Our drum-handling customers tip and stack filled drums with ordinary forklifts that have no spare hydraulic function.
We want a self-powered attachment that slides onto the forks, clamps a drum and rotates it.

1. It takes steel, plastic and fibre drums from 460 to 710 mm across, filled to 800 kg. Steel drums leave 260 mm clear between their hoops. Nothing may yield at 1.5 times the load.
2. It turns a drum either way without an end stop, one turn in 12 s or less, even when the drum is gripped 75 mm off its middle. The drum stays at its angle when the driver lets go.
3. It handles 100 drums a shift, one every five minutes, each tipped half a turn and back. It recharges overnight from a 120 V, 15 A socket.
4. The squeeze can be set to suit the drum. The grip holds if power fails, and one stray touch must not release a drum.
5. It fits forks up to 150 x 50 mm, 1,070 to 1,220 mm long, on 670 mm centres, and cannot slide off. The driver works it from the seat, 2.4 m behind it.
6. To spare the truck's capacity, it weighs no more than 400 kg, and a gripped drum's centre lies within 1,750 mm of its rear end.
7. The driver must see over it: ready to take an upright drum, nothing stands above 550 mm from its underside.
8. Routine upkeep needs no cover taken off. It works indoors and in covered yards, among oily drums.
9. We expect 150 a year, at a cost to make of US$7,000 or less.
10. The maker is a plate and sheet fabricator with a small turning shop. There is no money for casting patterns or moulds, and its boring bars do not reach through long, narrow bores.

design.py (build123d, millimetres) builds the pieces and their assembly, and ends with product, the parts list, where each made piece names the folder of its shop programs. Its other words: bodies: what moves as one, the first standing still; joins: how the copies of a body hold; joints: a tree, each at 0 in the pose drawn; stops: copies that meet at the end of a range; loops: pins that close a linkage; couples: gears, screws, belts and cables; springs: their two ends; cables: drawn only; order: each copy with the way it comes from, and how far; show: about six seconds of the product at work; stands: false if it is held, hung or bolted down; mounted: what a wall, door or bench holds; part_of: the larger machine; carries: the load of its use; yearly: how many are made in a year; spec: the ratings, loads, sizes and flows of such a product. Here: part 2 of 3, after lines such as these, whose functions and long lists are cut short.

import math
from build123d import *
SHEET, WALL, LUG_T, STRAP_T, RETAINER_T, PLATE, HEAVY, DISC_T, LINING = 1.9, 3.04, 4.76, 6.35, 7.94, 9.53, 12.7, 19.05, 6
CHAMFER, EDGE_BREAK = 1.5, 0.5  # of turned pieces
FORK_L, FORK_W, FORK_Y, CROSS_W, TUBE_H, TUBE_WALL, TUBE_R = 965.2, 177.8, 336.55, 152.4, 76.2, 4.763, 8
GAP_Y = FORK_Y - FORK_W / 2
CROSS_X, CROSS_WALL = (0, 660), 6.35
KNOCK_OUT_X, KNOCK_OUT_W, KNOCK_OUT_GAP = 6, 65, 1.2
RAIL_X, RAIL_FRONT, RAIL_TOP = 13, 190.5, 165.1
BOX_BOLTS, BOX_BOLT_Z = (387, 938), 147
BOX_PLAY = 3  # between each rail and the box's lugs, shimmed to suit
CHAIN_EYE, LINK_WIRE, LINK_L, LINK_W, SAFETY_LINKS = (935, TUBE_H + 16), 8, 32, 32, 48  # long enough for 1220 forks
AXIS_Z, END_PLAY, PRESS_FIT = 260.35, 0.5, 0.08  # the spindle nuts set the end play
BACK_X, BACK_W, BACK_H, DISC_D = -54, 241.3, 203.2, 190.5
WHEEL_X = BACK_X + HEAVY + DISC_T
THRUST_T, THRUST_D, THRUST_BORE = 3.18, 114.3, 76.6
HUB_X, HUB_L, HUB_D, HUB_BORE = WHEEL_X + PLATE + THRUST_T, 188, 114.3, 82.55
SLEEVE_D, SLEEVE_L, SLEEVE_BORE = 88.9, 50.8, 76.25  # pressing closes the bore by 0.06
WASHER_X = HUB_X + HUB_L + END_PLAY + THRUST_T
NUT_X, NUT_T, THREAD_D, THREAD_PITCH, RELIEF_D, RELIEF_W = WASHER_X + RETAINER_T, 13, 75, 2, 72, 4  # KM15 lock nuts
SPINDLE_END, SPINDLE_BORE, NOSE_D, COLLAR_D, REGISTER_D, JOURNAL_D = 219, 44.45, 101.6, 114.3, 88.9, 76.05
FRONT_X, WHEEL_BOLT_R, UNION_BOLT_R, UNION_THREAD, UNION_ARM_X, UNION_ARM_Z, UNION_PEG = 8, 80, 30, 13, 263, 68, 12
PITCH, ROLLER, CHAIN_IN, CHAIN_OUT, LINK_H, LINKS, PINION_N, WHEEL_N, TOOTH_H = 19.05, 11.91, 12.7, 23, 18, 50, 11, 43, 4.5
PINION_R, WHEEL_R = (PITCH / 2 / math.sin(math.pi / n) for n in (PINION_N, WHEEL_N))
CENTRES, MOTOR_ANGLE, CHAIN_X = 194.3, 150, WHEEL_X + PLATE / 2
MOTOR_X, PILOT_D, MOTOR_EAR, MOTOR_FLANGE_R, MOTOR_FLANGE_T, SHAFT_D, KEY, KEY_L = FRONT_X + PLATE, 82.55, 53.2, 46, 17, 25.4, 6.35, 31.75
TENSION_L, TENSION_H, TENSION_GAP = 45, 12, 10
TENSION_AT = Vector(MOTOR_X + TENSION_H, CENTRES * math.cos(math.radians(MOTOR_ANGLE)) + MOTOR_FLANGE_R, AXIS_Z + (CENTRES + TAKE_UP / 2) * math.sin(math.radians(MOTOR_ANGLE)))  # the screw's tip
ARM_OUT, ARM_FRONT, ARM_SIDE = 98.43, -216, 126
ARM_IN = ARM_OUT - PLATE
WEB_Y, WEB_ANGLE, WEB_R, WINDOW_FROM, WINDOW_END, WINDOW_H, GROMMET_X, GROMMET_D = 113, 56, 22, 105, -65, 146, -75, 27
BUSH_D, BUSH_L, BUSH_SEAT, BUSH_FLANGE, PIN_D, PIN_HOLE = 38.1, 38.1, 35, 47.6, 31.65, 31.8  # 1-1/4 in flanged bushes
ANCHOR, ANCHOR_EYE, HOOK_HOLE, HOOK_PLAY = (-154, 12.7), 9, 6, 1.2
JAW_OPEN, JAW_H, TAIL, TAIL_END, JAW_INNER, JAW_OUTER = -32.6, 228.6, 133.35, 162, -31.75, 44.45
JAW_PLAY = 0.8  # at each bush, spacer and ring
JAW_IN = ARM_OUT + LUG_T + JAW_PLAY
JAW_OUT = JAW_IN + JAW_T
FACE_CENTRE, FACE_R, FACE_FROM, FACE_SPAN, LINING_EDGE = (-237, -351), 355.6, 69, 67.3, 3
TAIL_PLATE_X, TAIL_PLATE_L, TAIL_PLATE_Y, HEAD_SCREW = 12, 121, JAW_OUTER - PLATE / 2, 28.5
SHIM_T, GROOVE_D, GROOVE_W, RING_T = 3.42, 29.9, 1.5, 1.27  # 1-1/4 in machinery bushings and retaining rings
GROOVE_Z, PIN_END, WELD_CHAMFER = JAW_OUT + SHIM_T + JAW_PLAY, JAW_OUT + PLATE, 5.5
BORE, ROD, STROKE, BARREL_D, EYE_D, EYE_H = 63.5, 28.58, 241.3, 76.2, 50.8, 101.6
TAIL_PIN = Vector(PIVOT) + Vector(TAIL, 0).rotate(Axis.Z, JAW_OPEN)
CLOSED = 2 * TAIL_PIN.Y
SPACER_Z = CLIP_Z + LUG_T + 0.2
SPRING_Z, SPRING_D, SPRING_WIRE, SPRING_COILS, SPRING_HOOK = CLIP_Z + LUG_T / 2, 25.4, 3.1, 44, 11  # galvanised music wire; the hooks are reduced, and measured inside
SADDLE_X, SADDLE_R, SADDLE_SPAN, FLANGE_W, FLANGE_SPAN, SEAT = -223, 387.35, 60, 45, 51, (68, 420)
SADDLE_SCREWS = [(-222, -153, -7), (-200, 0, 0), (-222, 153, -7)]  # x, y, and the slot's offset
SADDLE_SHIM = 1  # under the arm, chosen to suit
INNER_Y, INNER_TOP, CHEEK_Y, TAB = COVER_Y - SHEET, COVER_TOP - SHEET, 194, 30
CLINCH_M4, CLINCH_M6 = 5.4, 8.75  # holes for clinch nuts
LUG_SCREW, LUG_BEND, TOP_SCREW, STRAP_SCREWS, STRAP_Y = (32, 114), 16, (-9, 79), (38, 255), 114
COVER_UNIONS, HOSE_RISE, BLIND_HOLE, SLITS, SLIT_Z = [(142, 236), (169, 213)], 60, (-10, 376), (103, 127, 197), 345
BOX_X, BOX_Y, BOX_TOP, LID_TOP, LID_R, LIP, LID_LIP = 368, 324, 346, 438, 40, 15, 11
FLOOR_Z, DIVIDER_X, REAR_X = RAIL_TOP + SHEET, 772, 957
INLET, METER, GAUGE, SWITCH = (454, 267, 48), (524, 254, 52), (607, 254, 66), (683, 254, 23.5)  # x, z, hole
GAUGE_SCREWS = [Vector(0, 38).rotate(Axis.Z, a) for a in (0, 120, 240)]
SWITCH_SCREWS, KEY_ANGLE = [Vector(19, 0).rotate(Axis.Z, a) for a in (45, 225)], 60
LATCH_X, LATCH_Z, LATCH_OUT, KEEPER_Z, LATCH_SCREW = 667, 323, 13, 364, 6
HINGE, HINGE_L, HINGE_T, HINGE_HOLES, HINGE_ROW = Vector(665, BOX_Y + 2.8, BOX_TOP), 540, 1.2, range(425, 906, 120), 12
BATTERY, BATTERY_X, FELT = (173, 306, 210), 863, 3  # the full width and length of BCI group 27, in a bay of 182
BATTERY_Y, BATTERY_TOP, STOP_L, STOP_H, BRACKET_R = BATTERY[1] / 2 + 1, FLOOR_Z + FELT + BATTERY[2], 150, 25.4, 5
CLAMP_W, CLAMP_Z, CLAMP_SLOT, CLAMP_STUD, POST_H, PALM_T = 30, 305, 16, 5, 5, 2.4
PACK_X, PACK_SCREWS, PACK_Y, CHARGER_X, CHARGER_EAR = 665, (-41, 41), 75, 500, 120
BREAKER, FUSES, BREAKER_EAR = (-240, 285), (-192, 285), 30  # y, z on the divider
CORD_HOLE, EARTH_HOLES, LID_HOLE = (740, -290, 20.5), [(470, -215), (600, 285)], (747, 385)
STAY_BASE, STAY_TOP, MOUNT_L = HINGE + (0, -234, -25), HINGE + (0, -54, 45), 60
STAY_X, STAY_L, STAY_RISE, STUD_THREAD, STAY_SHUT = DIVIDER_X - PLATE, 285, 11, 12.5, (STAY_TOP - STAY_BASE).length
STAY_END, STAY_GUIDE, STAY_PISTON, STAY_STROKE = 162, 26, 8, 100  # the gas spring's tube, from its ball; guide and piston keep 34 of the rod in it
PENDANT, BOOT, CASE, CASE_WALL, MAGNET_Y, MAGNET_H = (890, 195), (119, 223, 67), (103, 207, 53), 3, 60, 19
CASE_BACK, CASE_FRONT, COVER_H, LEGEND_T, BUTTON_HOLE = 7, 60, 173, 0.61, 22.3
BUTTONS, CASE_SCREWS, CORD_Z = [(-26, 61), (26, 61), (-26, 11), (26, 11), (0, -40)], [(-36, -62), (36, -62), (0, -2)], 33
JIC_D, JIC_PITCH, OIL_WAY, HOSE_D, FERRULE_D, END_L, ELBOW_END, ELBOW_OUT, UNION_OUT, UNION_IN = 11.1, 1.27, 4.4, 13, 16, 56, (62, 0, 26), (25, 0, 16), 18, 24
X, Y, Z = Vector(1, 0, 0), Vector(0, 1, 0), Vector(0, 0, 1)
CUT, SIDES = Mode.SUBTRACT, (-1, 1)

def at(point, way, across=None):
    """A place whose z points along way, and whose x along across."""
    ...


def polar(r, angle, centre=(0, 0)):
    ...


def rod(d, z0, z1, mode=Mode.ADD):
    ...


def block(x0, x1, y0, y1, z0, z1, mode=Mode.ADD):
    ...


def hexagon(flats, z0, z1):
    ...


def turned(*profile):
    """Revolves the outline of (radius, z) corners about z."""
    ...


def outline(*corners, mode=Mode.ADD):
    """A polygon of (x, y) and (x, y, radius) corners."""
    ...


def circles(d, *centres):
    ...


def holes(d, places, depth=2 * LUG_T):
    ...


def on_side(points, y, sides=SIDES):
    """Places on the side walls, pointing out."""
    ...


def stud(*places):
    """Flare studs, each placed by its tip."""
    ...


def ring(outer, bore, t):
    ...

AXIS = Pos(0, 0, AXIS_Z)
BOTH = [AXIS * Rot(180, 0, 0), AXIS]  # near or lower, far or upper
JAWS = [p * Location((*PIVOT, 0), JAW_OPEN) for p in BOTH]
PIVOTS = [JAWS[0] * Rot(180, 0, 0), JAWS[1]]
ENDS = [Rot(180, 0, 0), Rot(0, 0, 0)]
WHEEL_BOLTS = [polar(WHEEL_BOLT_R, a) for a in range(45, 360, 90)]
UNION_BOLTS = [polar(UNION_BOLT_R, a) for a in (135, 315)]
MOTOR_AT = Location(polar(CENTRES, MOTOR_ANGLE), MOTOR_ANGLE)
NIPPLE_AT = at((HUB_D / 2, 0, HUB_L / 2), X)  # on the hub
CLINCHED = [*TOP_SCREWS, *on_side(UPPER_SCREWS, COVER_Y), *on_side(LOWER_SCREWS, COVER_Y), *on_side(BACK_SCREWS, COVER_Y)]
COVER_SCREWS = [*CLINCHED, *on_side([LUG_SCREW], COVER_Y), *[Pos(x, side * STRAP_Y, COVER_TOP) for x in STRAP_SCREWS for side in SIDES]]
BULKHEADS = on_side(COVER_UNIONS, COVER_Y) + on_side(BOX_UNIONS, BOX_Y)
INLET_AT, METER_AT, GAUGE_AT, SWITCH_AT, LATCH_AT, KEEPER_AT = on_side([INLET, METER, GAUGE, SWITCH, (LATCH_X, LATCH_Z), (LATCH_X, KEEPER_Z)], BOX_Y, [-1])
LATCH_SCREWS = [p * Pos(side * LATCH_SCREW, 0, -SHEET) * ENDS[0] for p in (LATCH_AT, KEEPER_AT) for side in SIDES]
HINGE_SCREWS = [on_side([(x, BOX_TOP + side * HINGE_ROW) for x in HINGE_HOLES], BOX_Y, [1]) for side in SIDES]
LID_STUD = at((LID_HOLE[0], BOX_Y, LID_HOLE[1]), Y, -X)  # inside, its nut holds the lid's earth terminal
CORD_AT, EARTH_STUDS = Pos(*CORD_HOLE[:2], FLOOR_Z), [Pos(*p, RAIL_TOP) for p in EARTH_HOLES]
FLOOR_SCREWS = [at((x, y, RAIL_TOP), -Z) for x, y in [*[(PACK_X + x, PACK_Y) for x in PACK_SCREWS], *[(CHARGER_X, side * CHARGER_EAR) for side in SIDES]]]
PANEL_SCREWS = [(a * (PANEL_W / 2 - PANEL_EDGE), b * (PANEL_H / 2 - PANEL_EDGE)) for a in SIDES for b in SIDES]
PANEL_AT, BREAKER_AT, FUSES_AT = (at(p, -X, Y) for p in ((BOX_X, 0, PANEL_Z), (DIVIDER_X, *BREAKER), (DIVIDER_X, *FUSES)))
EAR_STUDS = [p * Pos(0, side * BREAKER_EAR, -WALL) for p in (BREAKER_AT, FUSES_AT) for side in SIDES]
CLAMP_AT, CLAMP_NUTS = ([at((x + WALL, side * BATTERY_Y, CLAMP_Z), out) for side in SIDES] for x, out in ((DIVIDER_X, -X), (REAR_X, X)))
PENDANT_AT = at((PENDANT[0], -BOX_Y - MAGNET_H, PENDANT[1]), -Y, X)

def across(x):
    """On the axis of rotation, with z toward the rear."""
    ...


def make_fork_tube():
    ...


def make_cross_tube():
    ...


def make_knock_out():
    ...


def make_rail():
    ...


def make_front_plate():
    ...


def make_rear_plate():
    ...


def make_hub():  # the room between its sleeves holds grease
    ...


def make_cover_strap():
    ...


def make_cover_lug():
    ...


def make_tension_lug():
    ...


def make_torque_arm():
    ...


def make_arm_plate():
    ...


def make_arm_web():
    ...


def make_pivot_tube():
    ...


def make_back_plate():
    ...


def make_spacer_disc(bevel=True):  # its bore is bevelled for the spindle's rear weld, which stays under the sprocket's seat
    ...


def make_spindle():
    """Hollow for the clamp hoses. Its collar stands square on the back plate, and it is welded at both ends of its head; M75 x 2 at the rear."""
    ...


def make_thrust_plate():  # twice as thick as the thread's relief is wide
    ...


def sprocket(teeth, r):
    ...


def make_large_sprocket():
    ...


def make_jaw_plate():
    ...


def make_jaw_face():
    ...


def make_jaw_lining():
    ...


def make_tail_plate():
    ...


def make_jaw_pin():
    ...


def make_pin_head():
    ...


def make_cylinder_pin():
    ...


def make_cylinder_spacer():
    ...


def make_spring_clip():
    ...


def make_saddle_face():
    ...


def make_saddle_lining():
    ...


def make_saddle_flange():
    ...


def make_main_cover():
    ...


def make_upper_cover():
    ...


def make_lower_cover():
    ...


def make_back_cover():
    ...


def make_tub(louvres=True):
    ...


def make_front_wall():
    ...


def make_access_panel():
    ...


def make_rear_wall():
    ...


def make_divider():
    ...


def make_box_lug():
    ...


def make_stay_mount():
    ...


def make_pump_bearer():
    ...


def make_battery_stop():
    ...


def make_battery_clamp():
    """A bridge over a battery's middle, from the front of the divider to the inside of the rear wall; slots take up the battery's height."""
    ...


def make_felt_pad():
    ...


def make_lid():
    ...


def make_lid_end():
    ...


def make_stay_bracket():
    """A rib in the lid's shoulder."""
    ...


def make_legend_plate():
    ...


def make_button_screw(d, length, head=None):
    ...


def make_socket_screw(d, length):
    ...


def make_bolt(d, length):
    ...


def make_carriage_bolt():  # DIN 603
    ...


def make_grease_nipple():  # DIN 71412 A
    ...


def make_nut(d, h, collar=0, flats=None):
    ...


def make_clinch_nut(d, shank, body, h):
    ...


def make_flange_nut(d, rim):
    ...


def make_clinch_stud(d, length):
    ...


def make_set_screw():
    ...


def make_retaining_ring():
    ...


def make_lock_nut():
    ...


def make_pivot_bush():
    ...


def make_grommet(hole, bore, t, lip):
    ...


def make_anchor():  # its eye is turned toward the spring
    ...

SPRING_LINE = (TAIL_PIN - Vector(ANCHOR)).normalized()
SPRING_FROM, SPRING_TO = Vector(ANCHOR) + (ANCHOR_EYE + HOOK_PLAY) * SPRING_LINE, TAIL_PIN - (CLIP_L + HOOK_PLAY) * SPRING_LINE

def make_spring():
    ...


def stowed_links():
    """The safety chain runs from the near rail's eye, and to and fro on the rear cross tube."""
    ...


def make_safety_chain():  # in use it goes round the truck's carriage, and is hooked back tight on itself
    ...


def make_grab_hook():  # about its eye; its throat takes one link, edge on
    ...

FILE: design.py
# Bought drive parts
def make_chain():
    lean = math.asin((WHEEL_R - PINION_R) / CENTRES)
    with BuildPart() as part:
        with BuildSketch():
            for grow, mode in ((LINK_H / 2, Mode.ADD), (-LINK_H / 2, CUT)):
                big, small = polar(WHEEL_R + grow, 90 - math.degrees(lean)), polar(PINION_R + grow, 90 - math.degrees(lean), (CENTRES, 0))
                with BuildLine():
                    ThreePointArc(big, (-WHEEL_R - grow, 0), (big.X, -big.Y))
                    Line((big.X, -big.Y), (small.X, -small.Y))
                    ThreePointArc((small.X, -small.Y), (CENTRES + PINION_R + grow, 0), small)
                    Line(small, big)
                make_face(mode=mode)
        extrude(amount=CHAIN_OUT / 2, both=True)
        block(-2 * CENTRES, 2 * CENTRES, -CENTRES, CENTRES, -CHAIN_IN / 2, CHAIN_IN / 2, CUT)
        wrap, run = WHEEL_N * (0.25 + lean / 2 / math.pi), CENTRES * math.cos(lean) / PITCH  # in pitches
        start = polar(WHEEL_R, 90 - math.degrees(lean))
        rollers = [polar(WHEEL_R, 180 - k * 360 / WHEEL_N) if k < wrap else polar((k - wrap) * PITCH, -math.degrees(lean), start) if k < wrap + run
                   else polar(PINION_R, (LINKS / 2 - k) * 360 / PINION_N, (CENTRES, 0)) for k in range(LINKS // 2 + 1)]
        with Locations(*rollers, *[(p.X, -p.Y) for p in rollers[1:-1]]):
            Cylinder(ROLLER / 2, CHAIN_IN)
    return part.part


SET_SCREW_Z, KEY_FLOOR, PINION_T, PINION_HUB = 19, SHAFT_D / 2 - 3.6, 11.7, 48
PINION_END = KEY_L - PINION_T / 2


def make_small_sprocket():
    with BuildPart() as part:
        extrude(sprocket(PINION_N, PINION_R), PINION_T / 2, both=True)
        rod(PINION_HUB, 0, PINION_END)
        rod(SHAFT_D, -PINION_T, PINION_END, CUT)
        block(0, KEY_FLOOR + KEY, -KEY / 2, KEY / 2, -PINION_T, PINION_END, CUT)
        holes(6, [at((PINION_HUB / 2, 0, SET_SCREW_Z), X)], 10)
    return part.part


def make_key():
    with BuildPart() as part:
        block(KEY_FLOOR, KEY_FLOOR + KEY, -KEY / 2, KEY / 2, -PINION_T / 2, PINION_END)
    return part.part


MOTOR_PORTS = [Pos(-58, y, 135) for y in (-14, 14)]


def make_motor():
    with BuildPart() as part:
        with BuildSketch():
            outline((MOTOR_FLANGE_R * 0.8, -27), (MOTOR_FLANGE_R * 0.8, 27), (0, MOTOR_EAR + 22, 13), (-MOTOR_FLANGE_R * 0.8, 27), (-MOTOR_FLANGE_R * 0.8, -27), (0, -MOTOR_EAR - 22, 13))
            Circle(MOTOR_FLANGE_R)
            circles(13.5, (0, -MOTOR_EAR), (0, MOTOR_EAR))
        extrude(amount=MOTOR_FLANGE_T)
        rod(PILOT_D, -2.8, 0)
        rod(68, 0, 80)
        rod(88, 80, 190)
        block(-70, 0, -26, 26, 66, 116)
        stud(*MOTOR_PORTS)
        rod(SHAFT_D + 0.1, -3, 50, CUT)
    return part.part


def make_motor_shaft():
    with BuildPart() as part:
        rod(SHAFT_D, -PINION_T / 2 - 2, MOTOR_X - CHAIN_X + 49.8)
        add(make_key(), mode=CUT)
    return part.part


ROTOR_PORTS = [at((side * 10, 0, -19), -Z) for side in SIDES]
UNION_GROOVES = (31, 54)
UNION_PORTS = [at((56, 0, z), X) for z in UNION_GROOVES]


def make_union_rotor():
    with BuildPart() as part:
        rod(76, 0, 10)
        rod(36, 10, 72)
        rod(40, 10, 17.8)
        rod(40, 68.2, 72)
        stud(*ROTOR_PORTS)
        holes(6.6, UNION_BOLTS, 10)
        for side, port, z in zip(SIDES, ROTOR_PORTS, UNION_GROOVES):  # each oil way ends in its own ring groove
            with Locations((port.position.X, 0)):
                rod(OIL_WAY, 0, z, CUT)
                block(-3 * side, 8 * side, -3, 3, z - 2, z + 2, CUT)
            add(ring(40, 30, 6).moved(Pos(0, 0, z - 3)), mode=CUT)
    return part.part


def make_union_housing():
    with BuildPart() as part:
        rod(76, 18, 68)
        with Locations(at((0, 0, UNION_ARM_X - SPINDLE_END), Y)):
            rod(UNION_PEG, 30, UNION_ARM_Z + 12)
        stud(*UNION_PORTS)
        holes(OIL_WAY, [p * Pos(0, 0, -30) for p in UNION_PORTS], 12)
        rod(36.1, 18, 68, CUT)
        holes(20, [p * 1.1 for p in UNION_BOLTS], 68)  # flutes for the key
    return part.part


# The cylinder lies along z from its cap-end pin, with the pins along y
PORT_SIDE = polar(1, 40)
BARREL_PORTS = [at(62 * PORT_SIDE + z * Z, way) for z, way in ((30, -Z), (365, Z))]
BARREL_END, CAP, PISTON = 388, 50, 40


def eye(z):
    with Locations(at((0, 0, z), Y)):
        Cylinder(EYE_D / 2, EYE_H)
        Cylinder(PIN_HOLE / 2 + 0.05, EYE_H, mode=CUT)


def make_barrel():
    with BuildPart() as part:
        rod(BARREL_D, 20, BARREL_END)
        eye(0)
        for port in BARREL_PORTS:
            with Locations(at((0, 0, (port * Pos(0, 0, -25)).position.Z), PORT_SIDE)):
                rod(20, 30, 46)
                block(-7, 7, -7, 7, 46, 69)
                rod(OIL_WAY, 0, 62, CUT)
        stud(*BARREL_PORTS)
        holes(OIL_WAY, [p * Pos(0, 0, -20) for p in BARREL_PORTS], 6)
        rod(BORE, CAP + 8, CAP + 8 + PISTON + STROKE, CUT)
        rod(BORE - 8, CAP, CAP + 12 + PISTON + STROKE, CUT)
        rod(ROD + 0.1, CAP, BARREL_END, CUT)
    return part.part


def make_piston_rod():
    with BuildPart() as part:
        rod(BORE - 0.1, CAP + 8, CAP + 8 + PISTON)
        rod(ROD, CAP + 8, CLOSED - 20)
        eye(CLOSED)
    return part.part

# Bought hose fittings
def swivel_nut():
    hexagon(14.3, -9, 6)
    rod(JIC_D, -9, 0, CUT)


def ferrule(z0, z1):
    rod(FERRULE_D, z0, z1)
    rod(OIL_WAY, z0, z1, CUT)


def make_hose_end():
    with BuildPart() as part:
        swivel_nut()
        rod(9, 6, 22)
        hexagon(14.3, 10, 17)
        ferrule(22, END_L)
        rod(OIL_WAY, 0, 22, CUT)
    return part.part


def make_hose_elbow():
    with BuildPart() as part:
        swivel_nut()
        with BuildLine(Plane.XZ):
            FilletPolyline((0, 6), (0, ELBOW_END[2]), (25, ELBOW_END[2]), radius=12)
        with BuildSketch(Plane.XY.offset(6)):
            Circle(4.5)
            circles(OIL_WAY, (0, 0))
        sweep()
        rod(OIL_WAY, 0, 6, CUT)
        with Locations(at((0, 0, ELBOW_END[2]), X)):
            ferrule(25, ELBOW_END[0])
    return part.part


def make_swivel_elbow():
    with BuildPart() as part:
        swivel_nut()
        block(-6, 6, -6, 6, 6, ELBOW_OUT[2] + 7)
        stud(at(ELBOW_OUT, X))
        rod(OIL_WAY, 0, ELBOW_OUT[2] + 2, CUT)
        holes(OIL_WAY, [at((4, 0, ELBOW_OUT[2]), X)], 4)
    return part.part


def make_bulkhead_union():
    with BuildPart() as part:
        rod(JIC_D, -UNION_IN, UNION_OUT)
        hexagon(17.5, 0, 6)
        rod(OIL_WAY, -UNION_IN, UNION_OUT, CUT)
    return part.part

# Bought parts of the control box
PACK_AT = Pos(PACK_X, PACK_Y, FLOOR_Z)
PACK_PORTS = [at((-79, y, z), -X) for y, z in ((-45, 190), (-45, 160), (5, 190), (5, 160), (38, 200))]
PACK_PLUS, PACK_MINUS, PACK_PLUG = Vector(30, 130, 205), Vector(0, 212, 83), Vector(30, -40, 228)


def make_power_pack():
    with BuildPart() as part:
        block(-60, 60, -35, 35, 0, 143)
        block(-60, 60, -65, 55, 143, 218)  # manifold with valves and checks
        with Locations(at((-30, 55, 190), Y)):  # the clamp's own relief, with its setting screw and lock nut
            hexagon(22, 0, 20)
            hexagon(14, 20, 26)
            rod(9.5, 26, 42)
        with Locations(*[at((x, -65, 190), -Y) for x in (-28, 28)]):
            rod(36, 0, 95)  # valve coils
        with Locations((PACK_PLUG.X, PACK_PLUG.Y)):
            rod(20, 218, PACK_PLUG.Z)  # socket for the pendant cord
        stud(*PACK_PORTS)
        holes(10, [(x, 0) for x in PACK_SCREWS], 20)
        with Locations(at((0, 35, PACK_MINUS.Z), Y)):
            rod(114, 0, 165)  # motor
            rod(8, 165, PACK_MINUS.Y - 35)
        with Locations((PACK_PLUS.X, PACK_PLUS.Y)):
            rod(44, 115, PACK_PLUS.Z - 14)  # start solenoid
            rod(8, 115, PACK_PLUS.Z)
        with BuildSketch(Plane.XZ.offset(35)):  # tank
            with Locations((0, 75)):
                RectangleRounded(140, 130, 22)
        extrude(amount=200)
        with Locations((0, -205)):
            rod(34, 140, 158)  # filler and breather
    return part.part


POSTS = [Pos(-50, y, BATTERY[2] + POST_H) for y in (115, -115)]  # plus, minus


def make_battery():  # its terminals are tapped M8
    with BuildPart() as part:
        Box(*BATTERY, align=(Align.CENTER, Align.CENTER, Align.MIN))
        fillet(part.edges().filter_by(Axis.Z), 6)
        with Locations(*POSTS):
            rod(18, -POST_H, 0)
            rod(8, -14, 0, CUT)
    return part.part


CABLE_END = Vector(31, 0, 5.3)


def make_cable_lug():
    with BuildPart() as part:
        rod(16, 0, PALM_T)
        block(0, 18, -8, 8, 0, PALM_T)
        with Locations(at(CABLE_END, X)):
            rod(10.4, -15, 0)
        rod(8.4, 0, PALM_T, CUT)
    return part.part


def make_terminal_cover():  # a hood over the lugs, stretched on the head of their bolt
    with BuildPart() as part:
        block(-32, 32, -12, 12, -6, 10)
        fillet(part.edges().filter_by(Axis.X).group_by(Axis.Z)[-1], 3)
        block(-32, 32, -10, 10, -6, 8, CUT)
        rod(19, 0.5, 8)
        rod(14.6, 0, 5.3, CUT)
    return part.part


LUG_END = Vector(21.5, 0, 2.5)


def make_ring_terminal():
    with BuildPart() as part:
        rod(12, 0, 0.8)
        block(0, 12, -1.7, 1.7, 0, 0.8)
        with Locations(at(LUG_END, X)):
            rod(4.9, -10.5, 0)
        rod(6.4, 0, 0.8, CUT)
    return part.part


CLIP_EYE = Vector(0, 0, 4)


def make_lead_clip():
    with BuildPart() as part:
        block(-9.5, 9.5, -9.5, 9.5, 0, 1.5)
        with Locations(at(CLIP_EYE, X)):
            rod(6, -4, 4)
            rod(3, -4, 4, CUT)
    return part.part


def make_charger():
    with BuildPart() as part:
        block(-70, 70, 14 - CHARGER_EAR, CHARGER_EAR - 14, 0, 60)
        fillet(part.edges().filter_by(Axis.Y).group_by(Axis.Z)[-1], 15)
        block(-20, 20, -CHARGER_EAR - 10, CHARGER_EAR + 10, 0, 3)
        holes(5.5, [(0, side * CHARGER_EAR) for side in SIDES])
    return part.part


def terminals(x, z0, z1, d=6):
    with Locations((-x, 0), (x, 0)):
        rod(d, z0, z1)


def eared_case(width):
    block(-width / 2, width / 2, -22, 22, 0, 28)
    block(-10, 10, -BREAKER_EAR - 7, BREAKER_EAR + 7, 0, 4)
    holes(4.5, [(0, side * BREAKER_EAR) for side in SIDES])


def make_breaker():
    with BuildPart() as part:
        eared_case(48)
        terminals(13, 28, 42)
    return part.part


FUSE_TABS = [[Vector(x, y, 36) for y in (-17, 17)] for x in (-8, 8)]  # the control fuse, the charger's


def make_fuse_block():
    with BuildPart() as part:
        eared_case(32)
        block(-14, 14, -12, 12, 28, 40)  # the cap over the two fuses
        with Locations(*FUSE_TABS[0], *FUSE_TABS[1]):
            block(-3.15, 3.15, -0.4, 0.4, -8, 0)
    return part.part


INLET_DEPTH = 46
INLET_WAYS = [Vector(x, y, -INLET_DEPTH) for x, y in ((-10, 5), (10, 5), (0, -11))]  # live, neutral, earth


def make_inlet():
    with BuildPart() as part:
        turned((0, -INLET_DEPTH), (INLET[2] / 2 - 0.25, -INLET_DEPTH), (INLET[2] / 2 - 0.25, 0), (33, 0), (33, 3), (29, 5), (27, 11), (19, 13), (17, 17), (0, 17))
        block(-9, 9, 22, 35, 0, 13)  # the cap's hinge
        block(-9, 9, -32, -24, 0, 10)
        with Locations(*INLET_WAYS):  # each terminal lies in its own well, out of a finger's reach
            rod(8, 0, 12, CUT)
            rod(4, 4, 12)
    return part.part


def make_meter():
    with BuildPart() as part:
        turned((0, -40), (METER[2] / 2 - 0.25, -40), (METER[2] / 2 - 0.25, 0), (29.5, 0), (29.5, 4), (27.5, 6), (0, 6))
        block(-15, 15, -12, 14, 5, 6, CUT)  # display
        terminals(12, -48, -40, 4)
    return part.part


GAUGE_PORT = at((0, 0, -49), -Z)


def make_gauge():
    with BuildPart() as part:
        turned((0, -30), (GAUGE[2] / 2 - 0.5, -30), (GAUGE[2] / 2 - 0.5, 0), (44, 0), (44, 1.5), (34, 1.5), (34, 6), (31, 8), (29, 8), (29, 6.5), (0, 6.5))
        stud(GAUGE_PORT)
        holes(3.4, GAUGE_SCREWS, 2)
    return part.part


def make_switch():
    with BuildPart() as part:
        rod(56, -SHEET - 8, -SHEET)
        rod(42, -45, -SHEET)
        rod(SWITCH[2] - 0.5, -SHEET, 31)
        terminals(11, -60, -45, 10)
        rod(12.2, 5, 31, CUT)
        rod(18, 7.8, 11.2, CUT)
        with Locations(Rot(0, 0, KEY_ANGLE + 90)):  # the key comes out only when it is off
            block(-8.7, 8.7, -2.2, 2.2, 8, 31, CUT)
        holes(5, SWITCH_SCREWS, SHEET + 12)
    return part.part


def make_switch_key():
    with BuildPart() as part:
        rod(12, 5.1, 32)
        block(-8.3, 8.3, -2, 2, 8, 11)
        rod(24, 31.2, 41)
        rod(16, 41, 50)
        with BuildSketch(Plane.XZ):
            outline((-17, 47, 6), (37, 47, 2), (37, 69, 2), (-17, 69, 9))
            circles(3, (31, 63))
        extrude(amount=2.5, both=True)
    return part.part


def latch_plate():
    block(-12, 12, -10, 10, 0, 4)
    holes(4, [(side * LATCH_SCREW, 0) for side in SIDES], 4)


def make_latch_base():
    with BuildPart() as part:
        latch_plate()
        for side in SIDES:
            block(side * 9, side * 12, -7, 7, 4, LATCH_OUT + 6)
        with Locations(at((0, 0, LATCH_OUT), X)):
            rod(4, -12, 12)
    return part.part


def make_latch_keeper():
    with BuildPart() as part:
        latch_plate()
        for side in SIDES:
            block(side * 5.2, side * 10, 3, 7, 4, LATCH_OUT + 8)
    return part.part


def make_latch():
    bulb = KEEPER_Z - LATCH_Z + 12.6
    with BuildPart() as part:
        turned((0, 0), (7, 0), (6.5, 20), (4.8, bulb - 14), (4.8, bulb + 14), (7, bulb + 20), (0, bulb + 20))
        with Locations((0, 0, bulb)):
            Sphere(8)
        with Locations(at((0, 0, bulb + 20), X)):
            rod(10, -25, 25)
        with Locations(at((0, 0, 0), X)):
            rod(15, -8.5, 8.5)
            rod(4.2, -9, 9, CUT)
    return part.part


def make_hinge_leaf(side):
    """A leaf of the piano hinge, about its pin: the lower one holds the pin."""
    r, knuckle = HINGE.Y - BOX_Y, HINGE_L / 18
    with BuildPart() as part:
        block(-HINGE_L / 2, HINGE_L / 2, -r, HINGE_T - r, 0, side * 20)
        with Locations(at((0, 0, 0), X)):
            Cylinder(r, HINGE_L)
        with Locations((side * knuckle / 2, 0)), GridLocations(2 * knuckle, 0, 9, 1):
            Box(knuckle + 0.3, 2 * r + 0.6, 2 * r + 0.6, mode=CUT)
        with Locations(at((0, 0, 0), X)):
            Cylinder(1.6 if side < 0 else 1.65, HINGE_L, mode=Mode.ADD if side < 0 else CUT)
        holes(4.5, [at((x - HINGE.X, 0, side * HINGE_ROW), Y) for x in HINGE_HOLES])
    return part.part


def make_ball_stud(ball, rise):
    with BuildPart() as part:
        rod(6, -STUD_THREAD, rise)
        hexagon(0.8 * ball, 0, 3.5)
        with Locations((0, 0, rise)):
            Sphere(ball / 2)
    return part.part


def stay_socket(way):
    rod(16, -3, 7)
    with Locations(at((0, 0, 0), way)):
        rod(10, 6, 20)
    Sphere(5.1, mode=CUT)
    rod(8.4, -3, 0, CUT)


def make_stay_tube():
    with BuildPart() as part:
        stay_socket(X)
        with Locations(at((0, 0, 0), X)):
            rod(18, 20, STAY_END)
            rod(15, STAY_END - STAY_GUIDE - STAY_PISTON - STAY_STROKE, STAY_END - STAY_GUIDE, CUT)
            rod(8.1, STAY_END - STAY_GUIDE, STAY_END, CUT)
    return part.part


def make_stay_rod():
    reach = STAY_L - STAY_END + STAY_GUIDE
    with BuildPart() as part:
        stay_socket(-X)
        with Locations(at((0, 0, 0), -X)):
            rod(8, 20, reach)
            rod(14.9, reach, reach + STAY_PISTON)
    return part.part


# Bought parts of the pendant
def make_pendant_boot():
    w, h, d = BOOT[0] / 2, BOOT[1] / 2, BOOT[2]
    with BuildPart() as part:
        block(-w, w, -h, h, 0, d)
        fillet(part.edges(), 6)
        block(-CASE[0] / 2, CASE[0] / 2, -CASE[1] / 2, CASE[1] / 2, CASE_BACK, CASE_FRONT, CUT)
        with BuildSketch(Plane.YZ):  # open at the front and down both sides
            outline((-60, 24), (COVER_H / 2 + 1, 24), (COVER_H / 2 + 1, d), (-COVER_H / 2 - 1, d), (-COVER_H / 2 - 1, CASE_FRONT - 4))
        extrude(amount=w, both=True, mode=CUT)
        with BuildSketch(Plane.XZ.offset(-h)):
            with Locations((0, CORD_Z)):
                RectangleRounded(86, 38, 4)
        extrude(amount=h - CASE[1] / 2, mode=CUT)
        holes(12, [*CASE_SCREWS, (0, MAGNET_Y)], CASE_BACK)
    return part.part


def make_pendant_case():
    w, h, t = CASE[0] / 2, CASE[1] / 2, CASE_WALL
    with BuildPart() as part:
        block(-w, w, -h, h, CASE_BACK, CASE_FRONT)
        block(t - w, w - t, t - h, h - t, CASE_BACK + t, CASE_FRONT - t, CUT)
        block(-w, w, -COVER_H / 2, COVER_H / 2, CASE_FRONT - 16, CASE_FRONT, CUT)
        holes(6.6, [(0, MAGNET_Y)], CASE_BACK + t)
        holes(4.5, CASE_SCREWS, CASE_BACK + t)
        holes(20, [at((0, h, CORD_Z), Y)], t)
    return part.part


def make_pendant_cover():
    w, h, t = CASE[0] / 2, COVER_H / 2 - 0.2, CASE_WALL
    with BuildPart() as part:
        block(-w, w, -h, h, CASE_FRONT - 16, CASE_FRONT)
        fillet(part.edges().filter_by(Axis.Y).group_by(Axis.Z)[-1], 5)
        block(t - w, w - t, -h, h, CASE_FRONT - 16, CASE_FRONT - t, CUT)
        with Locations(*CASE_SCREWS):
            rod(9, CASE_BACK + t, CASE_FRONT - t)
            rod(4, CASE_BACK, CASE_BACK + 18, CUT)
        holes(BUTTON_HOLE, BUTTONS, CASE_FRONT)
    return part.part


def make_button_bezel():
    with BuildPart() as part:
        turned((0, -14), (11, -14), (11, 0), (14, 0), (14, 9), (12.5, 11), (11.1, 11), (11.1, 3), (0, 3))
    return part.part


def make_button_cap():
    with BuildPart() as part:
        rod(22, 6, 12)
        fillet(part.edges().sort_by(Axis.Z)[-1], 1)
    return part.part


def make_contact_block():
    top = -LEGEND_T - CASE_WALL
    with BuildPart() as part:
        rod(28, -16, top)
        block(-14, 14, -19, 19, -36, -16)
        rod(22, -15, top, CUT)
    return part.part


def make_cord_grip():
    with BuildPart() as part:
        turned((3.5, -10), (10, -10), (10, 0), (10.5, 0), (10.5, 23), (8, 27), (3.5, 27))
        hexagon(24, 0, 5)
        hexagon(23, 9, 23)
        rod(7, -10, 27, CUT)
    return part.part


def make_magnet():
    with BuildPart() as part:
        turned((0, -MAGNET_H), (33, -MAGNET_H), (33, -9), (10, -9), (10, 0), (5.5, 0), (5.5, CASE_BACK), (3, CASE_BACK), (3, CASE_BACK + 12), (0, CASE_BACK + 12))
    return part.part


# Where the copies stand
def flip(places, depth):
    """The far side of a wall that is depth thick."""
    return [p * Pos(0, 0, -depth) * ENDS[0] for p in places]


def lift(places, height):
    return [p * Pos(0, 0, height) for p in places]


MOTOR, PINION, UNION = across(MOTOR_X) * MOTOR_AT, across(CHAIN_X) * MOTOR_AT, across(SPINDLE_END)
CYLINDER = at((TAIL_PIN.X, -TAIL_PIN.Y, AXIS_Z), Y, X)
FACES = [j * Location((*FACE_CENTRE, 0), FACE_FROM + FACE_SPAN / 2) for j in JAWS]
SADDLE = AXIS * Pos(SADDLE_X - SADDLE_R, 0)
TAILS = [p * Pos(TAIL, 0) * end for p in PIVOTS for end in ENDS]  # near lower, near upper, far lower, far upper
RINGS = lift([p * ENDS[0] for p in PIVOTS] + TAILS, JAW_OUT)
BUSHES = lift([p * end for p in PIVOTS for end in ENDS], ARM_OUT)
HEAD_SCREWS = [p * Pos(side * HEAD_SCREW, 0, PIN_END) for p in PIVOTS for side in SIDES]
FLANGES = [p * Pos(0, 0, ARM_OUT + shim) for p, shim in zip(BOTH, (SADDLE_SHIM, 0))]
SADDLE_AT = [p * Pos(x, y, STRAP_T) for p in FLANGES for x, y, _ in SADDLE_SCREWS]
ANCHORS = [p * Location((ANCHOR[0], side * ANCHOR[1], ARM_OUT), 90 - 90 * side) for p in BOTH for side in SIDES]
SPRING_PLANES = [p * Pos(0, 0, side * SPRING_Z) for p in BOTH for side in SIDES]
WHEEL_SCREWS = flip([across(BACK_X) * Pos(p) for p in WHEEL_BOLTS], 0)
MOTOR_BOLTS = flip([MOTOR * Pos(0, side * MOTOR_EAR) for side in SIDES], PLATE)
MOTOR_NUTS = flip(MOTOR_BOLTS, PLATE + MOTOR_FLANGE_T)
SET_SCREW = PINION * at((KEY_FLOOR + KEY + 8, 0, SET_SCREW_Z), X)
UNION_SCREWS = [UNION * Pos(p + 10 * Z) for p in UNION_BOLTS]
RAIL_BOLTS = on_side([(x, BOX_BOLT_Z) for x in BOX_BOLTS], GAP_Y + HEAVY)
STAY_LINE = STAY_TOP - STAY_BASE
STAY_STUDS = [at((STAY_X, p.Y, p.Z), -X, -STAY_LINE) for p in (STAY_BASE, STAY_TOP)]  # the rod points down
EARTH_LUGS = lift(EARTH_STUDS, SHEET) + flip([LID_STUD], SHEET)
LEAD_CLIPS = [at((650, BOX_Y - SHEET, 260), -Y, Z), at((695, BOX_Y - SHEET, LID_HOLE[1]), -Y, X)]
FLANGE_NUTS = lift(EARTH_LUGS, 0.8) + lift(CLAMP_AT, 2 * WALL)
BATTERIES = [Pos(BATTERY_X, side * BATTERY_Y, FLOOR_Z + FELT) for side in SIDES]
LINK_LUGS = [b * post for post in POSTS for b in BATTERIES]  # near plus, far plus, near minus, far minus
LOAD_LUGS = [LINK_LUGS[k] * Location((0, 0, PALM_T), 180) for k in (0, 3)]  # the load hangs on one battery's plus and the other's minus
TERMINALS = lift([LOAD_LUGS[0], *LINK_LUGS[1:3], LOAD_LUGS[1]], PALM_T)
BUTTONS_AT = [PENDANT_AT * Pos(x, y, CASE_FRONT + LEGEND_T) for x, y in BUTTONS]
GRIP_AT, PENDANT_SCREWS = PENDANT_AT * at((0, CASE[1] / 2, CORD_Z), Y), flip([PENDANT_AT * Pos(*p, CASE_BACK) for p in CASE_SCREWS], 0)
HINGE_AT = HINGE_SCREWS[0] + HINGE_SCREWS[1]
GAUGE_BOLTS, SWITCH_BOLTS = [GAUGE_AT * Pos(p + 1.5 * Z) for p in GAUGE_SCREWS], [SWITCH_AT * Pos(p) for p in SWITCH_SCREWS]
EAR_NUTS, PANEL_BOLTS = lift(EAR_STUDS, WALL + 4), [PANEL_AT * Pos(*p, SHEET) for p in PANEL_SCREWS]
SWIVELS = [p * Location((0, 0, UNION_OUT), 180) for p in BULKHEADS[4:]]
ELBOWS = [p * Location((0, 0, UNION_OUT), HOSE_RISE * (1 if p.position.Y < 0 else -1)) for p in BULKHEADS[:4]] + flip(BULKHEADS[:4], UNION_IN)

HOSE_ENDS = [*[p * at(ELBOW_OUT, X) for p in SWIVELS], *flip(BULKHEADS[4:], UNION_IN), *[PACK_AT * p for p in PACK_PORTS], GAUGE_AT * GAUGE_PORT,  # 1-4, 5-8, 9-13, 14
             *[MOTOR * p for p in MOTOR_PORTS], *[UNION * p for p in UNION_PORTS + ROTOR_PORTS], *[CYLINDER * p for p in BARREL_PORTS]]  # 15-16, 17-20, 21-22


def copies(shape, places):
    return [p * shape for p in places]


if __name__ == "__main__":
    assembly = Compound(children=[
        *copies(make_fork_tube(), [Pos(0, side * FORK_Y, TUBE_H / 2) for side in SIDES]),  # Fork tube
        *copies(make_cross_tube(), [Location((x + CROSS_W / 2, -GAP_Y, TUBE_H / 2), 90) for x in CROSS_X]),  # Cross tube

        *copies(make_knock_out(), [at((KNOCK_OUT_X, side * FORK_Y - KNOCK_OUT_W / 2, (TUBE_H - KNOCK_OUT_GAP) / 2), X, Y) for side in SIDES]),  # Knock-out spacer
        *copies(make_rail(), [at((0, y, 0), -Y, X) for y in (-GAP_Y, GAP_Y + HEAVY)]),  # Rail
        across(FRONT_X) * make_front_plate(),  # Front plate-1
        across(CROSS_W) * make_rear_plate(),  # Rear plate-1
        across(HUB_X) * make_hub(),  # Hub-1
        *copies(make_cover_strap(), [Pos(MOTOR_X, side * STRAP_Y, INNER_TOP - STRAP_T) for side in SIDES]),  # Cover strap
        *copies(make_cover_lug(), [Location((LUG_SCREW[0], side * INNER_Y, TUBE_H), 90 - 90 * side) for side in SIDES]),  # Cover lug
        at(TENSION_AT + (-TENSION_H, TENSION_GAP, 0), Y, X) * make_tension_lug(),  # Tension lug-1
        AXIS * Pos(CROSS_W + PLATE, 0, UNION_ARM_Z) * make_torque_arm(),  # Torque arm-1
        Pos() * make_safety_chain(),  # Safety chain-1
        stowed_links()[-1] * Pos(LINK_L / 2 + 5.8, 0) * make_grab_hook(),  # Grab hook-1
        *copies(ring(SLEEVE_D + PRESS_FIT, SLEEVE_BORE, SLEEVE_L), [across(HUB_X + EDGE_BREAK), across(HUB_X + HUB_L - SLEEVE_L - EDGE_BREAK)]),  # Hub sleeve
        across(HUB_X) * NIPPLE_AT * make_grease_nipple(),  # Grease nipple-1
        *copies(make_arm_plate(), lift(BOTH, ARM_IN)),  # Arm plate
        *copies(make_arm_web(), BOTH),  # Arm web
        *copies(make_pivot_tube(), lift(PIVOTS, -ARM_OUT)),  # Pivot tube
        across(BACK_X) * make_back_plate(),  # Back plate-1
        across(BACK_X + HEAVY) * make_spacer_disc(),  # Spacer disc-1
        across(BACK_X) * make_spindle(),  # Spindle-1
        across(WHEEL_X) * make_large_sprocket(),  # Large sprocket-1
        *copies(make_socket_screw(10, 55), WHEEL_SCREWS),  # Sprocket screw
        *copies(make_nut(10, 8.4, 11.4), flip(WHEEL_SCREWS, HEAVY + DISC_T + PLATE)),  # Sprocket nut
        *copies(ring(THRUST_D, THRUST_BORE, THRUST_T), [across(HUB_X - THRUST_T), across(WASHER_X - THRUST_T)]),  # Thrust washer
        across(WASHER_X) * make_thrust_plate(),  # Thrust plate-1
        *copies(make_lock_nut(), [across(NUT_X), across(NUT_X + NUT_T)]),  # Spindle nut
        *copies(make_pivot_bush(), BUSHES),  # Pivot bush
        *copies(make_grommet(GROMMET_D, 19, PLATE, 2), [p * at((GROMMET_X, WEB_Y + PLATE / 2, 0), Y) for p in BOTH]),  # Hose grommet
        *copies(make_anchor(), ANCHORS),  # Spring anchor
        *copies(make_nut(10, 5), flip(ANCHORS, PLATE)),  # Anchor nut
        UNION * make_union_rotor(),  # Union rotor-1
        UNION * make_union_housing(),  # Union housing-1
        *copies(make_socket_screw(6, 20), UNION_SCREWS),  # Union screw, thread lock
        MOTOR * make_motor(),  # Hydraulic motor-1
        PINION * make_motor_shaft(),  # Motor shaft-1
        PINION * make_key(),  # Shaft key-1
        PINION * make_small_sprocket(),  # Small sprocket-1
        SET_SCREW * make_set_screw(),  # Set screw, thread lock-1
        across(CHAIN_X) * Rot(0, 0, MOTOR_ANGLE) * make_chain(),  # Chain-1
        *copies(make_carriage_bolt(), MOTOR_BOLTS),  # Motor bolt
        *copies(ring(24, 13, 2.5), MOTOR_NUTS),  # Motor washer
        *copies(make_nut(12, 10.8, 14.4), lift(MOTOR_NUTS, 2.5)),  # Motor nut
        at(TENSION_AT + TENSION_L * Y, Y) * make_bolt(8, TENSION_L),  # Tension screw, thread lock-1
        *copies(make_jaw_plate(), [j * Pos(0, 0, z) for j in JAWS for z in (-JAW_OUT, JAW_IN)]),  # Jaw plate
        *copies(make_jaw_face(), FACES),  # Jaw face
        *copies(make_jaw_lining(), FACES),  # Jaw lining
        *copies(make_tail_plate(), [j * at((TAIL_PLATE_X, TAIL_PLATE_Y, 0), Y, X) for j in JAWS]),  # Tail plate
        *copies(make_jaw_pin(), PIVOTS),  # Jaw pin
        *copies(make_pin_head(), lift(PIVOTS, JAW_OUT)),  # Pin head
        *copies(make_button_screw(6, 20), HEAD_SCREWS),  # Pin screw, thread lock
        *copies(make_cylinder_pin(), TAILS[1::2]),  # Cylinder pin
        *copies(make_cylinder_spacer(), lift(TAILS, SPACER_Z)),  # Cylinder spacer
        *copies(ring(47.6, PIN_HOLE + 0.2, SHIM_T), lift(RINGS, JAW_PLAY / 2)),  # Pin washer
        *copies(make_retaining_ring(), lift(RINGS, GROOVE_Z - JAW_OUT + 0.1)),  # Retaining ring
        CYLINDER * make_barrel(),  # Cylinder barrel-1
        CYLINDER * make_piston_rod(),  # Cylinder rod-1
        *copies(make_spring_clip(), [p * at(TAIL_PIN, Z, -SPRING_LINE) for p in SPRING_PLANES]),  # Spring clip
        *copies(make_spring(), [p * at(SPRING_FROM, SPRING_LINE, Z) for p in SPRING_PLANES]),  # Centring spring
        SADDLE * make_saddle_face(),  # Saddle face-1
        SADDLE * make_saddle_lining(),  # Saddle lining-1
        *copies(make_saddle_flange(), FLANGES),  # Saddle flange
        *copies(ring(18, 6.4, SADDLE_SHIM), flip(SADDLE_AT[:3], STRAP_T)),  # Saddle shim
        *copies(make_button_screw(6, 16), SADDLE_AT),  # Saddle screw, thread lock
        Pos() * make_main_cover(),  # Main cover-1
        Pos() * make_upper_cover(),  # Upper cover-1
        Pos() * make_lower_cover(),  # Lower cover-1
        Pos() * make_back_cover(),  # Back cover-1
        *copies(make_clinch_nut(6, CLINCH_M6, 11, 4), flip(CLINCHED, 2 * SHEET)),  # Clinch nut
        *copies(ring(12, 6.4, 1.6), COVER_SCREWS),  # Cover washer
        *copies(make_button_screw(6, 12), lift(COVER_SCREWS, 1.6)),  # Cover screw, thread lock
        *copies(make_bulkhead_union(), BULKHEADS),  # Bulkhead union
        *copies(make_nut(JIC_D, 7, flats=17.5), flip(BULKHEADS, SHEET)),  # Bulkhead nut
        *copies(make_swivel_elbow(), SWIVELS),  # Swivel elbow
        *copies(make_hose_elbow(), ELBOWS),  # Hose elbow
        *copies(make_hose_end(), HOSE_ENDS),  # Hose end
        Pos() * make_tub(),  # Tub-1
        Pos(BOX_X, 0) * make_front_wall(),  # Front wall-1
        Pos(REAR_X, 0) * make_rear_wall(),  # Rear wall-1
        Pos(DIVIDER_X, 0) * make_divider(),  # Divider-1
        *copies(make_box_lug(), [at((p.position.X, math.copysign(GAP_Y - BOX_PLAY, p.position.Y), RAIL_TOP), -p.position.Y * Y, -Z) for p in RAIL_BOLTS]),  # Box lug
        at((DIVIDER_X, STAY_BASE.Y - MOUNT_L / 2, STAY_BASE.Z), -X, Y) * make_stay_mount(),  # Stay mount-1
        Pos(PACK_X, 0, RAIL_TOP - LUG_T) * make_pump_bearer(),  # Pump bearer-1
        *copies(make_battery_stop(), [at((BATTERY_X - STOP_L / 2, side * (BATTERY[1] + 3), FLOOR_Z + STOP_H / 2), side * Y, X) for side in SIDES]),  # Battery stop
        *copies(make_clinch_stud(4, 15), EAR_STUDS),  # Divider stud
        *copies(make_clinch_stud(6, 15), CLAMP_AT),  # Clamp stud
        *copies(make_clinch_stud(6, 10), EARTH_STUDS),  # Earth stud
        *copies(make_ring_terminal(), EARTH_LUGS),  # Earth terminal
        *copies(make_flange_nut(6, 14.2), FLANGE_NUTS),  # Flange nut
        *copies(make_lead_clip(), LEAD_CLIPS),  # Cable clip
        PANEL_AT * make_access_panel(),  # Access panel-1
        *copies(make_button_screw(4.2, 9.5, (8, 3.4)), PANEL_BOLTS),  # Panel screw
        *copies(ring(24, 8.4, BOX_PLAY), flip(RAIL_BOLTS, HEAVY)),  # Box shim
        *copies(make_bolt(8, 35), RAIL_BOLTS),  # Box bolt
        *copies(make_nut(8, 6.8, 9.2), flip(RAIL_BOLTS, HEAVY + BOX_PLAY + LUG_T)),  # Box nut
        Location((BATTERY_X, -BATTERY[1] - 1, FLOOR_Z), 90) * make_felt_pad(),  # Felt pad-1
        *copies(make_battery(), BATTERIES),  # Battery
        *copies(make_cable_lug(), LINK_LUGS + LOAD_LUGS),  # Cable lug
        *copies(ring(16, 8.4, 1.6), TERMINALS),  # Terminal washer
        *copies(make_bolt(8, 16), lift(TERMINALS, 1.6)),  # Terminal bolt
        *copies(make_terminal_cover(), lift(TERMINALS[:2], 1.6)),  # Terminal cover
        *copies(make_battery_clamp(), [Pos(0, side * BATTERY_Y) for side in SIDES]),  # Battery clamp
        *copies(make_clinch_stud(CLAMP_STUD, 12), lift(CLAMP_NUTS, -2 * WALL)),  # Clamp rear stud
        *copies(make_flange_nut(CLAMP_STUD, 11.8), CLAMP_NUTS),  # Clamp nut
        PACK_AT * make_power_pack(),  # Power pack-1
        *copies(make_bolt(10, 20), lift(FLOOR_SCREWS[:2], LUG_T)),  # Pump bolt, thread lock
        Pos(CHARGER_X, 0, FLOOR_Z) * make_charger(),  # Charger-1
        *copies(make_button_screw(5, 12), FLOOR_SCREWS[2:] + SWITCH_BOLTS),  # Mounting screw, thread lock
        *copies(make_nut(5, 4.7, 6.2), flip(FLOOR_SCREWS[2:], SHEET + 3)),  # Charger nut
        BREAKER_AT * make_breaker(),  # Circuit breaker-1
        FUSES_AT * make_fuse_block(),  # Fuse block-1
        *copies(make_nut(4, 3.2, 5), EAR_NUTS),  # Divider nut
        INLET_AT * make_inlet(),  # Charging inlet-1
        *copies(ring(INLET[2] + 10, INLET[2] - 0.5, 8), flip([INLET_AT], SHEET)),  # Inlet nut
        METER_AT * make_meter(),  # Discharge meter-1
        *copies(ring(METER[2] + 8, METER[2] - 0.5, 8), flip([METER_AT], SHEET)),  # Meter nut
        GAUGE_AT * make_gauge(),  # Pressure gauge-1
        *copies(make_button_screw(3, 8), GAUGE_BOLTS),  # Gauge screw
        *copies(make_nut(3, 2.4, 4), flip(GAUGE_BOLTS, SHEET + 1.5)),  # Gauge nut
        SWITCH_AT * make_switch(),  # Key switch-1
        SWITCH_AT * Rot(0, 0, KEY_ANGLE) * make_switch_key(),  # Switch key-1
        Pos() * make_lid(),  # Lid-1

        *copies(make_lid_end(), [Pos(BOX_X, 0), Pos(FORK_L - SHEET, 0)]),  # Lid end
        Pos(HINGE) * make_hinge_leaf(-1),  # Hinge fixed leaf-1
        Pos(HINGE) * make_hinge_leaf(1),  # Hinge moving leaf-1
        *copies(make_button_screw(4, 6), lift(HINGE_AT, HINGE_T)),  # Hinge screw, thread lock
        *copies(make_clinch_nut(4, CLINCH_M4, 7.9, 2), flip(HINGE_AT, SHEET)),  # Hinge nut

        Pos(STAY_X, 0) * make_stay_bracket(),  # Stay bracket-1
        LID_STUD * make_ball_stud(16, 28),  # Lid stud-1
        *copies(make_ball_stud(10, STAY_RISE), STAY_STUDS),  # Gas spring stud
        STAY_STUDS[1] * Pos(0, 0, STAY_RISE) * make_stay_tube(),  # Gas spring tube-1
        STAY_STUDS[0] * Pos(0, 0, STAY_RISE) * make_stay_rod(),  # Gas spring rod-1
        *copies(make_nut(6, 5.2, 7), flip(STAY_STUDS[1:], LUG_T) + [PENDANT_AT * Pos(0, MAGNET_Y, CASE_BACK + CASE_WALL)]),  # Stud nut
        LATCH_AT * make_latch_base(),  # Latch base-1
        LATCH_AT * at((0, 0, LATCH_OUT), Y, X) * make_latch(),  # Rubber latch-1
        KEEPER_AT * make_latch_keeper(),  # Latch keeper-1
        *copies(make_button_screw(4, 6), LATCH_SCREWS),  # Latch screw, thread lock
        PENDANT_AT * make_pendant_case(),  # Pendant case-1
        PENDANT_AT * make_pendant_boot(),  # Pendant boot-1
        PENDANT_AT * make_pendant_cover(),  # Pendant cover-1
        *copies(make_socket_screw(4, 12), PENDANT_SCREWS),  # Pendant screw
        PENDANT_AT * Pos(0, 0, CASE_FRONT) * make_legend_plate(),  # Legend plate-1
        *copies(make_button_bezel(), BUTTONS_AT),  # Button bezel
        *copies(make_button_cap(), BUTTONS_AT[:4]),  # Black button
        BUTTONS_AT[4] * make_button_cap(),  # Red button-1
        *copies(make_contact_block(), BUTTONS_AT),  # Contact block
        *copies(make_cord_grip(), [GRIP_AT, CORD_AT]),  # Cord grip
        *copies(make_nut(20, 5, flats=25), flip([GRIP_AT], CASE_WALL) + flip([CORD_AT], SHEET)),  # Cord grip nut
        PENDANT_AT * Pos(0, MAGNET_Y) * make_magnet(),  # Pendant magnet-1
    ])


# The product
def named(name, *numbers):
    return [f"{name}-{n}" for n in numbers or [1]]


def every(name, count, first=1):
    return named(name, *range(first, first + count))


def point(place, local=(0, 0, 0)):
    return [round(v, 3) for v in (place * Pos(local)).position]


def way(place, local=Z):
    return [round(v, 5) for v in (place * Pos(local)).position - place.position]


def put(names, side=Z, travel=500):
    return {"put": names if isinstance(names, list) else [names], "from": list(side), "travel": travel}


def along_axes(name, places, travel=40, first=1, sign=1):
    """Each copy comes in along its own axis."""
    return [put(f"{name}-{first + k}", way(p, sign * Z), travel) for k, p in enumerate(places)]


def lowered(name, place, back):
    """A copy is let down into the box, and then pushed home along its own axis."""
    return {"put": [name], "path": [way(place, back * Z), [0, 0, 300]]}


def group(name, *steps):
    return {"group": name, "steps": [{"put": steps[0] if isinstance(steps[0], list) else [steps[0]]}, *steps[1:]]}


def joined(how, first, *others):
    return [[first, other, how] for other in others]


def thread(male, d, pitch, z0, z1, place=Pos()):
    return {"male": male, "d": d, "pitch": pitch, "from": point(place, z0 * Z), "to": point(place, z1 * Z)}


def flares(*places):
    return [thread(True, JIC_D, JIC_PITCH, 0, -12, p) for p in places]


def made(name, material, finish):
    return {name: {"folder": name.lower().replace(" ", "_").replace("-", "_"), "material": material, "finish": finish}}


def bought(what, material, finish, grams, *threads):
    return {"bought": what, "material": material, "finish": finish, "grams": grams, **({"threads": list(threads)} if threads else {})}


def mouth(place, local, sign=1, body="frame", out=Z):
    """Where a hose or wire leaves (1) or enters (-1) its fitting."""
    return [body, point(place, local), way(place, sign * out)]


def hose_end(n, sign, body="frame"):
    return mouth(HOSE_ENDS[n - 1], END_L * Z, sign, body)


def elbow_end(n, sign):
    return mouth(ELBOWS[n - 1], ELBOW_END, sign, out=X)


def via(x, y, z, *heading, body="frame"):
    return [body, [x, y, z], list(heading)]


def cable(d, finish, *through):
    return {"d": d, "finish": finish, "through": list(through)}


GREEN, S235, S355, DC01, ZINC, BLACK = "#009400 paint", "mild steel S235", "structural steel S355", "steel DC01", "zinc steel", "black plastic"
HOSE, RED, EARTH, SWIVEL = "#3c3c3c rubber", "red plastic", "green plastic", thread(False, JIC_D, JIC_PITCH, -9, 0)
CYLINDER_UNIT = "hydraulic cylinder 63.5/28.6 x 241.3, cross tubes for 31.75 mm pins, -4 JIC elbows, 170 bar"
MOTOR_UNIT = "orbital hydraulic motor 200 cm3, SAE A two-bolt flange, 25.4 mm keyed shaft, -4 JIC ports, 140 bar"
UNION_UNIT = "hydraulic rotary union, two passages, flanged rotor, -4 JIC ports, 200 bar"
PACK_UNIT = "hydraulic power pack 12 V 1600 W, 5 l/min, with start solenoid, two 4/3 solenoid valves, pilot checks, main relief 125 bar, separate clamp relief 15 to 100 bar and 3 l tank"
STAY_UNIT, HINGE_UNIT = "gas spring 8/18, stroke 100, length 285, 267 N, ball sockets", "piano hinge 40 x 1.2, 540 long, steel, holes every 120"
LATCH_UNIT, SWITCH_UNIT = "rubber T-handle draw latch 80 mm with base", "battery disconnect switch 12 V 200 A with detent and red key"
CASE_UNIT, BUTTON_UNIT = "hand-held enclosure 207 x 103 x 53, drilled, with rubber boot", "industrial push button 22 mm, momentary, flush, 2 NO, 10 A"
INLET_UNIT, METER_UNIT = "flanged mains inlet NEMA 5-15, earthed, 125 V 15 A, with cap, rear cover and ring nut", "battery discharge and hour meter 12 V, 52 mm, with ring nut"
GRIP_UNIT = "nylon cord grip M20 x 1.5 for a 7 mm cord, with locknut"

PIECES = {}
